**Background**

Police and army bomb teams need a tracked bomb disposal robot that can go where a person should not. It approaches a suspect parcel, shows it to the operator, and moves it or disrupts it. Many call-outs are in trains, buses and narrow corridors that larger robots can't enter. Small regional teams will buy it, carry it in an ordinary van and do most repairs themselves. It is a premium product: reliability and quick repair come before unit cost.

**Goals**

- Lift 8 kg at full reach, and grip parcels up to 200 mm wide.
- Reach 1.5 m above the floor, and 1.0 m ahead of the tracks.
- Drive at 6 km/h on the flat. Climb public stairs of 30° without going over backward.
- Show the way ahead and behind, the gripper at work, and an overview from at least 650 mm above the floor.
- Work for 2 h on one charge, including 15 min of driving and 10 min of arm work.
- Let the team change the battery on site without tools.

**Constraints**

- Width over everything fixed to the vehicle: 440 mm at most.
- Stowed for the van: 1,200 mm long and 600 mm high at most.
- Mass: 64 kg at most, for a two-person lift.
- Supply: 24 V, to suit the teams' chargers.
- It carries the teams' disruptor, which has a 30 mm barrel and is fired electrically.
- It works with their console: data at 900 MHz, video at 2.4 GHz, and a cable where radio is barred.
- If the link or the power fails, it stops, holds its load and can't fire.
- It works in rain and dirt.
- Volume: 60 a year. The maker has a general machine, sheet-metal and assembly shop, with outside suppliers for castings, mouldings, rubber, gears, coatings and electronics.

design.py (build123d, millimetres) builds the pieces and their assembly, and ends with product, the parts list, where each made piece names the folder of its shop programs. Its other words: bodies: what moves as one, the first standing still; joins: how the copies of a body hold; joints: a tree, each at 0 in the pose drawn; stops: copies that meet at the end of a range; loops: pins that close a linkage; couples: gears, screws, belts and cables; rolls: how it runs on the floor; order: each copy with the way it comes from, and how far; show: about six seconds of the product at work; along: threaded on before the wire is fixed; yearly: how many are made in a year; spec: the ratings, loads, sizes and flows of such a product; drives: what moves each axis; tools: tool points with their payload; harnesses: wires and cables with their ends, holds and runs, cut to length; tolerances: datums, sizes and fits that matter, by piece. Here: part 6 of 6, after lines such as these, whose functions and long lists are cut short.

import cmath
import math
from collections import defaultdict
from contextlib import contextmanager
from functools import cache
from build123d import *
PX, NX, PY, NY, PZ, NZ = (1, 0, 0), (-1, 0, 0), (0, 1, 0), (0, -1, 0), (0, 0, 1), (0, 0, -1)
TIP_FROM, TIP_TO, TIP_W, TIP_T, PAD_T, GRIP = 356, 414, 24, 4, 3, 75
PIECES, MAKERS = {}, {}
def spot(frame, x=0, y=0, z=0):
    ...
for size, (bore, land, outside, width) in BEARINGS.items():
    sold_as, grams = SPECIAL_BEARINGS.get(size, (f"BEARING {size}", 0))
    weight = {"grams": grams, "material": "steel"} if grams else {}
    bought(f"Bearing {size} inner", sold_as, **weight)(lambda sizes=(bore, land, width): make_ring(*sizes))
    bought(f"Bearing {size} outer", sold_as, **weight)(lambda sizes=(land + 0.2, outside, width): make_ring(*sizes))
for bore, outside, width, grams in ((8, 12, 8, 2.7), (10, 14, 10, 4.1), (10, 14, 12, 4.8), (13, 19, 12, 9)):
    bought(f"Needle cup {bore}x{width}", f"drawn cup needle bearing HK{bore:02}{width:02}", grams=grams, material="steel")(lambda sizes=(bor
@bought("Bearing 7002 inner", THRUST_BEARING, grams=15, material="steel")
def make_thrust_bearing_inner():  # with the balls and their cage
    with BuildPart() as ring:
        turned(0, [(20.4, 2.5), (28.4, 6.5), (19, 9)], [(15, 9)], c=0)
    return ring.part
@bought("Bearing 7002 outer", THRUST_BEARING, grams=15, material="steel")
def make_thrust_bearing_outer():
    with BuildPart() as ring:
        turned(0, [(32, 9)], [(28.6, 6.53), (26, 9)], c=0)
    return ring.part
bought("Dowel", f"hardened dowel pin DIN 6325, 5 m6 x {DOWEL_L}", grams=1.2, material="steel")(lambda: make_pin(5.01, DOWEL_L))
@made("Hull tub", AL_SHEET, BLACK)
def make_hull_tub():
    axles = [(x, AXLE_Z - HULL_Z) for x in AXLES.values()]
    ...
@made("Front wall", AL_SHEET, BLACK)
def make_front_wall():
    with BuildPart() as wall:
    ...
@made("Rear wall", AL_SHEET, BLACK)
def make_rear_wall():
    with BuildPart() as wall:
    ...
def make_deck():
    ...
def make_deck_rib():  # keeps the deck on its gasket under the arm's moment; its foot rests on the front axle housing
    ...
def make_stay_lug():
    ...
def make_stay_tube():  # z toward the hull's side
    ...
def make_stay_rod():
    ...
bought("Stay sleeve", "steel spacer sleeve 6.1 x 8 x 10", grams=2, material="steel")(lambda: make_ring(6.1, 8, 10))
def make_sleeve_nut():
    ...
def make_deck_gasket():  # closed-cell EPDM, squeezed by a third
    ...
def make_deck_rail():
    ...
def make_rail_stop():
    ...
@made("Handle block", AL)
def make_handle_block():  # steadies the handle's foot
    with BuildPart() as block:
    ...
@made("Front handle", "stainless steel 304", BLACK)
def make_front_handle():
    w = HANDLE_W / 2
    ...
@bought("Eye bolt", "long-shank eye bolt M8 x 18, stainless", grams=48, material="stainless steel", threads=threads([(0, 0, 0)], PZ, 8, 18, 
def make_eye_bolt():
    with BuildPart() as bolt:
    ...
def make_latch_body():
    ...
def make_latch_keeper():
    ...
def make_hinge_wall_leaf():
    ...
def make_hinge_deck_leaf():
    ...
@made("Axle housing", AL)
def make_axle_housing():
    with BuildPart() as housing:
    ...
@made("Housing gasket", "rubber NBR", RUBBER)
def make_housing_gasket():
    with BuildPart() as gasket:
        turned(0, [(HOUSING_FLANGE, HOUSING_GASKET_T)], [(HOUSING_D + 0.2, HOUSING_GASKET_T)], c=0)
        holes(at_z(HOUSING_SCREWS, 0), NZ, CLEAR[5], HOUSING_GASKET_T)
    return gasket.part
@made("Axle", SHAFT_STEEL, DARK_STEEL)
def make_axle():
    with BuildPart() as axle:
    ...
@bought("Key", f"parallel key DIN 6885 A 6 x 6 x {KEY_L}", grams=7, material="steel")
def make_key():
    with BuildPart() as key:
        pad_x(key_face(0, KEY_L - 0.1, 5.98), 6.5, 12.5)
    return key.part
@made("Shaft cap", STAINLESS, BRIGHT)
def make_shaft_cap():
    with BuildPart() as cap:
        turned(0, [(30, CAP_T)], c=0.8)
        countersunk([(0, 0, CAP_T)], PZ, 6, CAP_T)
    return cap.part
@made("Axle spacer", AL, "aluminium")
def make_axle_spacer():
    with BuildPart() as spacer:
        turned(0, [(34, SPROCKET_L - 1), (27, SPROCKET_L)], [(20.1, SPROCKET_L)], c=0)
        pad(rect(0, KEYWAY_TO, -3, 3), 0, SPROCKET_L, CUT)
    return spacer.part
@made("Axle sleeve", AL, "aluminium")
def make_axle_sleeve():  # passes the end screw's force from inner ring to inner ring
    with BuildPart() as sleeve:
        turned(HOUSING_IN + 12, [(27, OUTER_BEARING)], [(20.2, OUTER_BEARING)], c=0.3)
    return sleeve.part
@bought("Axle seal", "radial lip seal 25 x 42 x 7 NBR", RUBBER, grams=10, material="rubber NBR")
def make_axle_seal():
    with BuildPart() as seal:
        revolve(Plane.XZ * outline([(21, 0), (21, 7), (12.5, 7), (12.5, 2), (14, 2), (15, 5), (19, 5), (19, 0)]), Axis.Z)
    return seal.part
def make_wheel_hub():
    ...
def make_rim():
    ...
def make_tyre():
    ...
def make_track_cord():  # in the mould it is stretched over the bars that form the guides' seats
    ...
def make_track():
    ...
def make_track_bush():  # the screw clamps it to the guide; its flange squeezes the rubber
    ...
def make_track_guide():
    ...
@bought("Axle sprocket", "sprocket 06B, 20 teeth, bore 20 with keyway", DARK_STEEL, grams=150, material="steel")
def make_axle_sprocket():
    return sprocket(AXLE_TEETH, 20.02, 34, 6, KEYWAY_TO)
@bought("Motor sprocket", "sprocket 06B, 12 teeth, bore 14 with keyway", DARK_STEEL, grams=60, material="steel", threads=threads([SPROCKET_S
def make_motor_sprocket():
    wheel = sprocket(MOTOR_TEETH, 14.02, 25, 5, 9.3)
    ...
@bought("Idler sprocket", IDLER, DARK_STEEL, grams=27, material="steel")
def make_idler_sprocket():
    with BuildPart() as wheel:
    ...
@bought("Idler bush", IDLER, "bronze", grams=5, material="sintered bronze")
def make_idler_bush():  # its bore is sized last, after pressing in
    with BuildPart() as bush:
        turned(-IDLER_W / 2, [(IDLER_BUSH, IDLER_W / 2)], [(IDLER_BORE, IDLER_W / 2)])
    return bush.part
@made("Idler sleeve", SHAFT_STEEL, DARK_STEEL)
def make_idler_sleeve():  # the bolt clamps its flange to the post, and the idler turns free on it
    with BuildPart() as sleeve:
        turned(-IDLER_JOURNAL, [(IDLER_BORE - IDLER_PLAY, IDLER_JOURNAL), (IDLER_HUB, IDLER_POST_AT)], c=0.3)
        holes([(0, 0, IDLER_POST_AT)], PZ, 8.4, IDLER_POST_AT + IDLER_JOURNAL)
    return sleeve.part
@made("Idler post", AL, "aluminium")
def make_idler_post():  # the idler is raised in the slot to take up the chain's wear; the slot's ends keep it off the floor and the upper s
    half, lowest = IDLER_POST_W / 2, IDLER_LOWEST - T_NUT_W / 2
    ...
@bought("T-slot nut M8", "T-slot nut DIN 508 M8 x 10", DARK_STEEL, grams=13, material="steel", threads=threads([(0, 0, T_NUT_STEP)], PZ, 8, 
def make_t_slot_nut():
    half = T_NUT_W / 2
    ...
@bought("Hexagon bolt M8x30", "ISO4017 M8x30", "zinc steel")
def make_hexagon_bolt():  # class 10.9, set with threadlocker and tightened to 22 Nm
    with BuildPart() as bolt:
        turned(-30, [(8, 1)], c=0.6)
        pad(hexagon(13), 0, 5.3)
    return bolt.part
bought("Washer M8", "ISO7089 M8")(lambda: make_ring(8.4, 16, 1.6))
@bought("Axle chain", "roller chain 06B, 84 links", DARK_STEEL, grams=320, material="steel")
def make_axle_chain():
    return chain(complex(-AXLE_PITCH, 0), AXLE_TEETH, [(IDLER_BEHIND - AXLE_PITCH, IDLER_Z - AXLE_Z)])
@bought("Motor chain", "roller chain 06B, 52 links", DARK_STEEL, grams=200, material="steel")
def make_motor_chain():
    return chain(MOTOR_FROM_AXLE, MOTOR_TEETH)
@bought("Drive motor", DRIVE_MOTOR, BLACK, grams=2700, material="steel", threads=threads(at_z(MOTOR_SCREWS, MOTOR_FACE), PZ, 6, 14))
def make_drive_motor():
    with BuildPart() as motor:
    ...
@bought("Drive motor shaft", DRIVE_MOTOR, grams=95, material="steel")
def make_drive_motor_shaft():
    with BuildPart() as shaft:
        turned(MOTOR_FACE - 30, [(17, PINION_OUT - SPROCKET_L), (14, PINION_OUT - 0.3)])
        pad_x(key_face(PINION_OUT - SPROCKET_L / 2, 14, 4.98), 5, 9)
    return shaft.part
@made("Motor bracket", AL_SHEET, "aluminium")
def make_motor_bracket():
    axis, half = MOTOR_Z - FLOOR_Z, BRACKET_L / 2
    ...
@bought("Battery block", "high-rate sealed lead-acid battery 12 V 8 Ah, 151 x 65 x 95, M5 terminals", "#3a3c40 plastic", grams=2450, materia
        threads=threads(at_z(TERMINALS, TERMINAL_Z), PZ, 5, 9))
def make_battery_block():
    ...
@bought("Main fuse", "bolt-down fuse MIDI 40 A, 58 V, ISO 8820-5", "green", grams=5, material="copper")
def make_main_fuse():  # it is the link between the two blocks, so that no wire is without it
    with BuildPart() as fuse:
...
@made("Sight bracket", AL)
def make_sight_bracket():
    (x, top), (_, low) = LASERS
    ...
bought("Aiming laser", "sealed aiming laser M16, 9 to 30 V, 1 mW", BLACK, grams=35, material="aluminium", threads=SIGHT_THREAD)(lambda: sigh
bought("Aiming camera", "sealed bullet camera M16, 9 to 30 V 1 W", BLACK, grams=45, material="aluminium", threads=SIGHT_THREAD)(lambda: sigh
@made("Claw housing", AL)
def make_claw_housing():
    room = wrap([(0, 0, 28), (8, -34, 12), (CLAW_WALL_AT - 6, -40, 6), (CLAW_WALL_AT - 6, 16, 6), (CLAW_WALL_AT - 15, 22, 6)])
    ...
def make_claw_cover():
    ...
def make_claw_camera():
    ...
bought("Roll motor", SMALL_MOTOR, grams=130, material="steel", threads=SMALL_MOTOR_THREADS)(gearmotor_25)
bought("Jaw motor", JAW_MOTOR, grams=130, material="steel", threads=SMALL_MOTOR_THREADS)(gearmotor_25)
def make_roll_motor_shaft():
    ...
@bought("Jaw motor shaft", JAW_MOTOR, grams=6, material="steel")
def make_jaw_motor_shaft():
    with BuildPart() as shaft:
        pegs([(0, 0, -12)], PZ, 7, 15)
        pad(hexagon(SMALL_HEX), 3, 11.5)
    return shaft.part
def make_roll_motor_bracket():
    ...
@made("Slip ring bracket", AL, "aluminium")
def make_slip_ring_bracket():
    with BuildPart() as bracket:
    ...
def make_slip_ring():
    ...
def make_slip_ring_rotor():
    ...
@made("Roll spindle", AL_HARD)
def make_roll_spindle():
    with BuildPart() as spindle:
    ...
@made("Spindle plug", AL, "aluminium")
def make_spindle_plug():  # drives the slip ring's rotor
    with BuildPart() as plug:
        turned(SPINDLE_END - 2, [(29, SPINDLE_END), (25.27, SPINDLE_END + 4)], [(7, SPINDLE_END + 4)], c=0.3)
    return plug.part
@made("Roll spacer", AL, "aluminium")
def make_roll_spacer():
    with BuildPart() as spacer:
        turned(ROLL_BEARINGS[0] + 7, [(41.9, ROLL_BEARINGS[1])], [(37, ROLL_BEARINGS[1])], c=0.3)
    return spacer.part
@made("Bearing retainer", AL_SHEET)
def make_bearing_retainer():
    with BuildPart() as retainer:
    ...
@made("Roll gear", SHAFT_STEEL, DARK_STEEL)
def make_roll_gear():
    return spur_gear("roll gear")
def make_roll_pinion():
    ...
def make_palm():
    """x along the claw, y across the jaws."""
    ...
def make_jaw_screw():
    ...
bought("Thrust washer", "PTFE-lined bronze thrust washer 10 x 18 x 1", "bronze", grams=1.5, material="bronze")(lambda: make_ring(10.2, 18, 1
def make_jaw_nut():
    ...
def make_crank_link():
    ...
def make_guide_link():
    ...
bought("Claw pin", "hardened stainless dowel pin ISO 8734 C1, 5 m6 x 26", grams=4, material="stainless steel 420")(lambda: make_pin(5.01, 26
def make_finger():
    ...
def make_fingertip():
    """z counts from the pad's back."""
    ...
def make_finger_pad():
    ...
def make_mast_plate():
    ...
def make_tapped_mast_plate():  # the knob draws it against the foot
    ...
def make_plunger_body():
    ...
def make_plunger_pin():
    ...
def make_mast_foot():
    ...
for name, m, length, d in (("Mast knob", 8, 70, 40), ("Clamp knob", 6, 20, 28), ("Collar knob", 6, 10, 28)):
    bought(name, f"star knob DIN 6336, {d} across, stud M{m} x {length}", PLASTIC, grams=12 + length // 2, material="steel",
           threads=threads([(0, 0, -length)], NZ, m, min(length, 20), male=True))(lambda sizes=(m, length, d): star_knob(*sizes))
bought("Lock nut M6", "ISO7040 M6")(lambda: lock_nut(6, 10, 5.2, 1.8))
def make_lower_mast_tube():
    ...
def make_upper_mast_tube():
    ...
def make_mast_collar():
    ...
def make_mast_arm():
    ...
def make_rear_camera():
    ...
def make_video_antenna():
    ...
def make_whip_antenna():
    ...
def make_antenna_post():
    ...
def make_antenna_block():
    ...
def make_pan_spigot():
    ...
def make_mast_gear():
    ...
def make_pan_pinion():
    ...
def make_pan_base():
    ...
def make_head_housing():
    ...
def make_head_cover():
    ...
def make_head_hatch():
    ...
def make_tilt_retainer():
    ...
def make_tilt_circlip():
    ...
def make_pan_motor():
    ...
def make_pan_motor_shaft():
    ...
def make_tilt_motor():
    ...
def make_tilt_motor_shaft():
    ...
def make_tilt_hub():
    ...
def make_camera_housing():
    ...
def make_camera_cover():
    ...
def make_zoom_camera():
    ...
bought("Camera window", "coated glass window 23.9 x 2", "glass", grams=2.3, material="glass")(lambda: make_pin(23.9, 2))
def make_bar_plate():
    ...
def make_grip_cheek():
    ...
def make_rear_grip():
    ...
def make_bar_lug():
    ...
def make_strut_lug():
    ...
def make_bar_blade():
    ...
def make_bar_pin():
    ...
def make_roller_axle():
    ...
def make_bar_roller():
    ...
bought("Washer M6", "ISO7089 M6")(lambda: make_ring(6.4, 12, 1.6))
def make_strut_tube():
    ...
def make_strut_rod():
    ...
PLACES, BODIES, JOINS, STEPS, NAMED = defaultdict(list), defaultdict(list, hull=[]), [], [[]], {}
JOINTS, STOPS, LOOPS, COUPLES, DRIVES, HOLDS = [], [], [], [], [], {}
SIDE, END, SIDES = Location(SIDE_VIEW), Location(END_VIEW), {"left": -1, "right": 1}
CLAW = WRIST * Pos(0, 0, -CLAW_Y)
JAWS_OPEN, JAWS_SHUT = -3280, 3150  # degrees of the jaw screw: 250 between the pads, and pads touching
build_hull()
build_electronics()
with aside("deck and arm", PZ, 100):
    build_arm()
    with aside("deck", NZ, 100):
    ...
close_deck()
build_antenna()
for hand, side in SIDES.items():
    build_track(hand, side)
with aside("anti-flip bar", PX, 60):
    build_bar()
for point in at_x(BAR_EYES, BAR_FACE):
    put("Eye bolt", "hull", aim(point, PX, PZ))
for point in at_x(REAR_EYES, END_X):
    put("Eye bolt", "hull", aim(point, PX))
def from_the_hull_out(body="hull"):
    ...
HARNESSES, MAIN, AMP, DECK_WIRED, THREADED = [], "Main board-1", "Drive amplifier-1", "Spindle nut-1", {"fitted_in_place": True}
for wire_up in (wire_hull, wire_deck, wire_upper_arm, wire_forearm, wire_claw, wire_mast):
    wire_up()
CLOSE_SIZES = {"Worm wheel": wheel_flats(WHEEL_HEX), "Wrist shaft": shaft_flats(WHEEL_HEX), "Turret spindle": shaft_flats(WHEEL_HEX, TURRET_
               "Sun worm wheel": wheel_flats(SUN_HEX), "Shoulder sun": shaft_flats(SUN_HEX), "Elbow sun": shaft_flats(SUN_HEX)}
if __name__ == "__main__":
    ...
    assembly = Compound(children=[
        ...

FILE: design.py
        *[place * make_slip_ring() for place in PLACES["Slip ring"]],  # Slip ring
        *[place * make_slip_ring_rotor() for place in PLACES["Slip ring rotor"]],  # Slip ring rotor
        *[place * MAKERS["Set screw M3x5"]() for place in PLACES["Set screw M3x5"]],  # Set screw M3x5
        *[place * MAKERS["Set screw M4x6"]() for place in PLACES["Set screw M4x6"]],  # Set screw M4x6
        *[place * make_roll_motor_bracket() for place in PLACES["Roll motor bracket"]],  # Roll motor bracket
        *[place * MAKERS["Roll motor"]() for place in PLACES["Roll motor"]],  # Roll motor
        *[place * make_roll_motor_shaft() for place in PLACES["Roll motor shaft"]],  # Roll motor shaft
        *[place * MAKERS["Countersunk screw M3x12"]() for place in PLACES["Countersunk screw M3x12"]],  # Countersunk screw M3x12
        *[place * make_roll_pinion() for place in PLACES["Roll pinion"]],  # Roll pinion
        *[place * MAKERS["Set screw M3x4"]() for place in PLACES["Set screw M3x4"]],  # Set screw M3x4
        *[place * make_claw_cover() for place in PLACES["Claw cover"]],  # Claw cover
        *[place * make_claw_camera() for place in PLACES["Claw camera"]],  # Claw camera
        *[place * make_palm() for place in PLACES["Palm"]],  # Palm
        *[place * make_jaw_nut() for place in PLACES["Jaw nut"]],  # Jaw nut
        *[place * MAKERS["Thrust washer"]() for place in PLACES["Thrust washer"]],  # Thrust washer
        *[place * make_jaw_screw() for place in PLACES["Jaw screw"]],  # Jaw screw
        *[place * make_crank_link() for place in PLACES["Crank link"]],  # Crank link
        *[place * make_finger() for place in PLACES["Finger"]],  # Finger
        *[place * MAKERS["Claw pin"]() for place in PLACES["Claw pin"]],  # Claw pin
        *[place * make_guide_link() for place in PLACES["Guide link"]],  # Guide link
        *[place * make_fingertip() for place in PLACES["Fingertip"]],  # Fingertip
        *[place * make_finger_pad() for place in PLACES["Finger pad"]],  # Finger pad
        *[place * make_right_shoulder_cheek() for place in PLACES["Right shoulder cheek"]],  # Right shoulder cheek
        *[place * make_turret_lamp() for place in PLACES["Turret lamp"]],  # Turret lamp
        *[place * make_turret_disc() for place in PLACES["Turret disc"]],  # Turret disc
        *[place * make_wire_cover() for place in PLACES["Wire cover"]],  # Wire cover
        *[place * MAKERS["Cap screw M8x10"]() for place in PLACES["Cap screw M8x10"]],  # Cap screw M8x10
        *[place * MAKERS["Countersunk screw M6x20"]() for place in PLACES["Countersunk screw M6x20"]],  # Countersunk screw M6x20
        *[place * make_deck() for place in PLACES["Deck"]],  # Deck
        *[place * make_deck_rib() for place in PLACES["Deck rib"]],  # Deck rib
        *[place * make_stay_lug() for place in PLACES["Stay lug"]],  # Stay lug
        *[place * make_stay_tube() for place in PLACES["Stay tube"]],  # Stay tube
        *[place * make_stay_rod() for place in PLACES["Stay rod"]],  # Stay rod
        *[place * MAKERS["Stay sleeve"]() for place in PLACES["Stay sleeve"]],  # Stay sleeve
        *[place * make_sleeve_nut() for place in PLACES["Sleeve nut"]],  # Sleeve nut
        *[place * make_deck_gasket() for place in PLACES["Deck gasket"]],  # Deck gasket
        *[place * make_slewing_ring_outer() for place in PLACES["Slewing ring outer"]],  # Slewing ring outer
        *[place * make_slewing_ring_inner() for place in PLACES["Slewing ring inner"]],  # Slewing ring inner
        *[place * make_turret_spindle() for place in PLACES["Turret spindle"]],  # Turret spindle
        *[place * MAKERS["Cap screw M5x25"]() for place in PLACES["Cap screw M5x25"]],  # Cap screw M5x25
        *[place * MAKERS["Cap screw M5x16"]() for place in PLACES["Cap screw M5x16"]],  # Cap screw M5x16
        *[place * make_turret_seal() for place in PLACES["Turret seal"]],  # Turret seal
        *[place * MAKERS["Cap screw M6x6"]() for place in PLACES["Cap screw M6x6"]],  # Cap screw M6x6
        *[place * make_deck_rail() for place in PLACES["Deck rail"]],  # Deck rail
        *[place * MAKERS["Button screw M3x10"]() for place in PLACES["Button screw M3x10"]],  # Button screw M3x10
        *[place * make_rail_stop() for place in PLACES["Rail stop"]],  # Rail stop
        *[place * make_speaker() for place in PLACES["Speaker"]],  # Speaker
        *[place * make_microphone() for place in PLACES["Microphone"]],  # Microphone
        *[place * make_stop_switch() for place in PLACES["Stop switch"]],  # Stop switch
        *[place * make_arming_switch() for place in PLACES["Arming switch"]],  # Arming switch
        *[place * make_mast_foot() for place in PLACES["Mast foot"]],  # Mast foot
        *[place * MAKERS["Cap screw M5x8"]() for place in PLACES["Cap screw M5x8"]],  # Cap screw M5x8
        *[place * make_mast_plate() for place in PLACES["Mast plate"]],  # Mast plate
        *[place * make_tapped_mast_plate() for place in PLACES["Tapped mast plate"]],  # Tapped mast plate
        *[place * MAKERS["Mast knob"]() for place in PLACES["Mast knob"]],  # Mast knob
        *[place * make_plunger_body() for place in PLACES["Plunger body"]],  # Plunger body
        *[place * make_plunger_pin() for place in PLACES["Plunger pin"]],  # Plunger pin
        *[place * make_lower_mast_tube() for place in PLACES["Lower mast tube"]],  # Lower mast tube
        *[place * MAKERS["Set screw M6x6"]() for place in PLACES["Set screw M6x6"]],  # Set screw M6x6
        *[place * make_mast_arm() for place in PLACES["Mast arm"]],  # Mast arm
        *[place * MAKERS["Set screw M4x8"]() for place in PLACES["Set screw M4x8"]],  # Set screw M4x8
        *[place * make_rear_camera() for place in PLACES["Rear camera"]],  # Rear camera
        *[place * make_video_antenna() for place in PLACES["Video antenna"]],  # Video antenna
        *[place * make_mast_collar() for place in PLACES["Mast collar"]],  # Mast collar
        *[place * MAKERS["Set screw M4x5"]() for place in PLACES["Set screw M4x5"]],  # Set screw M4x5
        *[place * make_upper_mast_tube() for place in PLACES["Upper mast tube"]],  # Upper mast tube
        *[place * MAKERS["Cap screw M5x10"]() for place in PLACES["Cap screw M5x10"]],  # Cap screw M5x10
        *[place * MAKERS["Collar knob"]() for place in PLACES["Collar knob"]],  # Collar knob
        *[place * make_pan_base() for place in PLACES["Pan base"]],  # Pan base
        *[place * MAKERS["Bearing 6803 outer"]() for place in PLACES["Bearing 6803 outer"]],  # Bearing 6803 outer
        *[place * MAKERS["Bearing 6803 inner"]() for place in PLACES["Bearing 6803 inner"]],  # Bearing 6803 inner
        *[place * make_pan_spigot() for place in PLACES["Pan spigot"]],  # Pan spigot
        *[place * make_mast_gear() for place in PLACES["Mast gear"]],  # Mast gear
        *[place * make_head_housing() for place in PLACES["Head housing"]],  # Head housing
        *[place * make_pan_motor() for place in PLACES["Pan motor"]],  # Pan motor
        *[place * make_pan_motor_shaft() for place in PLACES["Pan motor shaft"]],  # Pan motor shaft
        *[place * MAKERS["Countersunk screw M2.5x12"]() for place in PLACES["Countersunk screw M2.5x12"]],  # Countersunk screw M2.5x12
        *[place * make_pan_pinion() for place in PLACES["Pan pinion"]],  # Pan pinion
        *[place * make_tilt_motor() for place in PLACES["Tilt motor"]],  # Tilt motor
        *[place * make_tilt_motor_shaft() for place in PLACES["Tilt motor shaft"]],  # Tilt motor shaft
        *[place * MAKERS["Countersunk screw M2.5x20"]() for place in PLACES["Countersunk screw M2.5x20"]],  # Countersunk screw M2.5x20
        *[place * make_tilt_hub() for place in PLACES["Tilt hub"]],  # Tilt hub
        *[place * make_tilt_retainer() for place in PLACES["Tilt retainer"]],  # Tilt retainer
        *[place * MAKERS["Bearing 6801 outer"]() for place in PLACES["Bearing 6801 outer"]],  # Bearing 6801 outer
        *[place * MAKERS["Bearing 6801 inner"]() for place in PLACES["Bearing 6801 inner"]],  # Bearing 6801 inner
        *[place * make_tilt_circlip() for place in PLACES["Tilt circlip"]],  # Tilt circlip
        *[place * MAKERS["Button screw M2.5x8"]() for place in PLACES["Button screw M2.5x8"]],  # Button screw M2.5x8
        *[place * MAKERS["Cap screw M3x25"]() for place in PLACES["Cap screw M3x25"]],  # Cap screw M3x25
        *[place * make_camera_housing() for place in PLACES["Camera housing"]],  # Camera housing
        *[place * MAKERS["Countersunk screw M3x6"]() for place in PLACES["Countersunk screw M3x6"]],  # Countersunk screw M3x6
        *[place * make_zoom_camera() for place in PLACES["Zoom camera"]],  # Zoom camera
        *[place * MAKERS["Camera window"]() for place in PLACES["Camera window"]],  # Camera window
        *[place * make_camera_cover() for place in PLACES["Camera cover"]],  # Camera cover
        *[place * make_head_cover() for place in PLACES["Head cover"]],  # Head cover
        *[place * make_head_hatch() for place in PLACES["Head hatch"]],  # Head hatch
        *[place * MAKERS["Button screw M2.5x5"]() for place in PLACES["Button screw M2.5x5"]],  # Button screw M2.5x5
        *[place * MAKERS["Button screw M4x8"]() for place in PLACES["Button screw M4x8"]],  # Button screw M4x8
        *[place * MAKERS["Cap screw M6x30"]() for place in PLACES["Cap screw M6x30"]],  # Cap screw M6x30
        *[place * make_turret_drive_plate() for place in PLACES["Turret drive plate"]],  # Turret drive plate
        *[place * MAKERS["Light motor"]() for place in PLACES["Light motor"]],  # Light motor
        *[place * MAKERS["Light motor shaft"]() for place in PLACES["Light motor shaft"]],  # Light motor shaft
        *[place * MAKERS["Countersunk screw M4x16"]() for place in PLACES["Countersunk screw M4x16"]],  # Countersunk screw M4x16
        *[place * MAKERS["Cap screw M5x30"]() for place in PLACES["Cap screw M5x30"]],  # Cap screw M5x30
        *[place * make_spindle_nut() for place in PLACES["Spindle nut"]],  # Spindle nut
        *[place * make_shoulder_cover() for place in PLACES["Shoulder cover"]],  # Shoulder cover
        *[place * make_elbow_cover() for place in PLACES["Elbow cover"]],  # Elbow cover
        *[place * make_hinge_wall_leaf() for place in PLACES["Hinge wall leaf"]],  # Hinge wall leaf
        *[place * make_hinge_deck_leaf() for place in PLACES["Hinge deck leaf"]],  # Hinge deck leaf
        *[place * make_latch_body() for place in PLACES["Latch body"]],  # Latch body
        *[place * make_latch_keeper() for place in PLACES["Latch keeper"]],  # Latch keeper
        *[place * make_antenna_post() for place in PLACES["Antenna post"]],  # Antenna post
        *[place * make_antenna_block() for place in PLACES["Antenna block"]],  # Antenna block
        *[place * make_whip_antenna() for place in PLACES["Whip antenna"]],  # Whip antenna
        *[place * make_wheel_hub() for place in PLACES["Wheel hub"]],  # Wheel hub
        *[place * make_track_cord() for place in PLACES["Track cord"]],  # Track cord
        *[place * make_track() for place in PLACES["Track"]],  # Track
        *[place * make_track_guide() for place in PLACES["Track guide"]],  # Track guide
        *[place * make_track_bush() for place in PLACES["Track bush"]],  # Track bush
        *[place * make_rim() for place in PLACES["Rim"]],  # Rim
        *[place * make_tyre() for place in PLACES["Tyre"]],  # Tyre
        *[place * make_bar_plate() for place in PLACES["Bar plate"]],  # Bar plate
        *[place * make_bar_lug() for place in PLACES["Bar lug"]],  # Bar lug
        *[place * make_strut_lug() for place in PLACES["Strut lug"]],  # Strut lug
        *[place * make_grip_cheek() for place in PLACES["Grip cheek"]],  # Grip cheek
        *[place * MAKERS["Button screw M5x16"]() for place in PLACES["Button screw M5x16"]],  # Button screw M5x16
        *[place * make_rear_grip() for place in PLACES["Rear grip"]],  # Rear grip
        *[place * make_strut_tube() for place in PLACES["Strut tube"]],  # Strut tube
        *[place * make_strut_rod() for place in PLACES["Strut rod"]],  # Strut rod
        *[place * MAKERS["Cap screw M6x25"]() for place in PLACES["Cap screw M6x25"]],  # Cap screw M6x25
        *[place * MAKERS["Lock nut M6"]() for place in PLACES["Lock nut M6"]],  # Lock nut M6
        *[place * make_bar_pin() for place in PLACES["Bar pin"]],  # Bar pin
        *[place * make_bar_blade() for place in PLACES["Bar blade"]],  # Bar blade
        *[place * make_roller_axle() for place in PLACES["Roller axle"]],  # Roller axle
        *[place * make_bar_roller() for place in PLACES["Bar roller"]],  # Bar roller
        *[place * MAKERS["Washer M6"]() for place in PLACES["Washer M6"]],  # Washer M6
        *[place * MAKERS["Button screw M6x12"]() for place in PLACES["Button screw M6x12"]],  # Button screw M6x12
    ])

product = {
    "name": "Tracked bomb disposal robot",
    "yearly": 60,
    "pieces": {name: PIECES[name] for name in PLACES},
    "bodies": dict(BODIES),
    "joins": JOINS,
    "joints": from_the_hull_out(),
    "stops": STOPS,
    "loops": LOOPS,
    "couples": COUPLES,
    "drives": DRIVES,
    # the tyres roll on the inside of the tracks, and the tracks' cleats on the floor
    "rolls": {"along": NX, "wheels": [[f"{hand} track", NAMED[f"{hand} rear wheel"]] for hand in SIDES], "driven_by": "left track"},
    # the joints carry 8 kg at full reach, but over the nose the robot tips until the turret moves back, which is then to be tested; to the side the narrow track allows it at part reach only
    "tools": [{"on": "Palm-1", "at": spot(CLAW, (TIP_FROM + TIP_TO) / 2), "payload_kg": 8}],
    "harnesses": HARNESSES,
    "order": STEPS[0],
    "tolerances": {piece: {"general": "ISO 2768-mK", "features": features} for piece, features in CLOSE_SIZES.items()},
    "show": [{"move": {"left track": 360, "right track": 360, "pan": 40, "jaws": JAWS_OPEN}, "seconds": 1.5},
             {"move": {"shoulder": -42, "elbow": 22, "wrist": 28, "pan": 0, "tilt": 15}, "seconds": 1.5},
             {"move": {"jaws": JAWS_SHUT / 2}, "seconds": 1},
             {"move": {"shoulder": -10, "elbow": 45, "wrist": 40, "turret": -70, "claw roll": 180, "pan": 60, "tilt": 40}, "seconds": 2},
             {"move": {"shoulder": 0, "elbow": 0, "wrist": 0, "turret": 0, "claw roll": 0, "jaws": 0, "pan": 0, "tilt": 0, "left track": 0, "right track": 0}, "seconds": 2}],
    "spec": {"size": [None, 440, None], "grams": 64000, "volts": 24, "run_hours": 2},
}
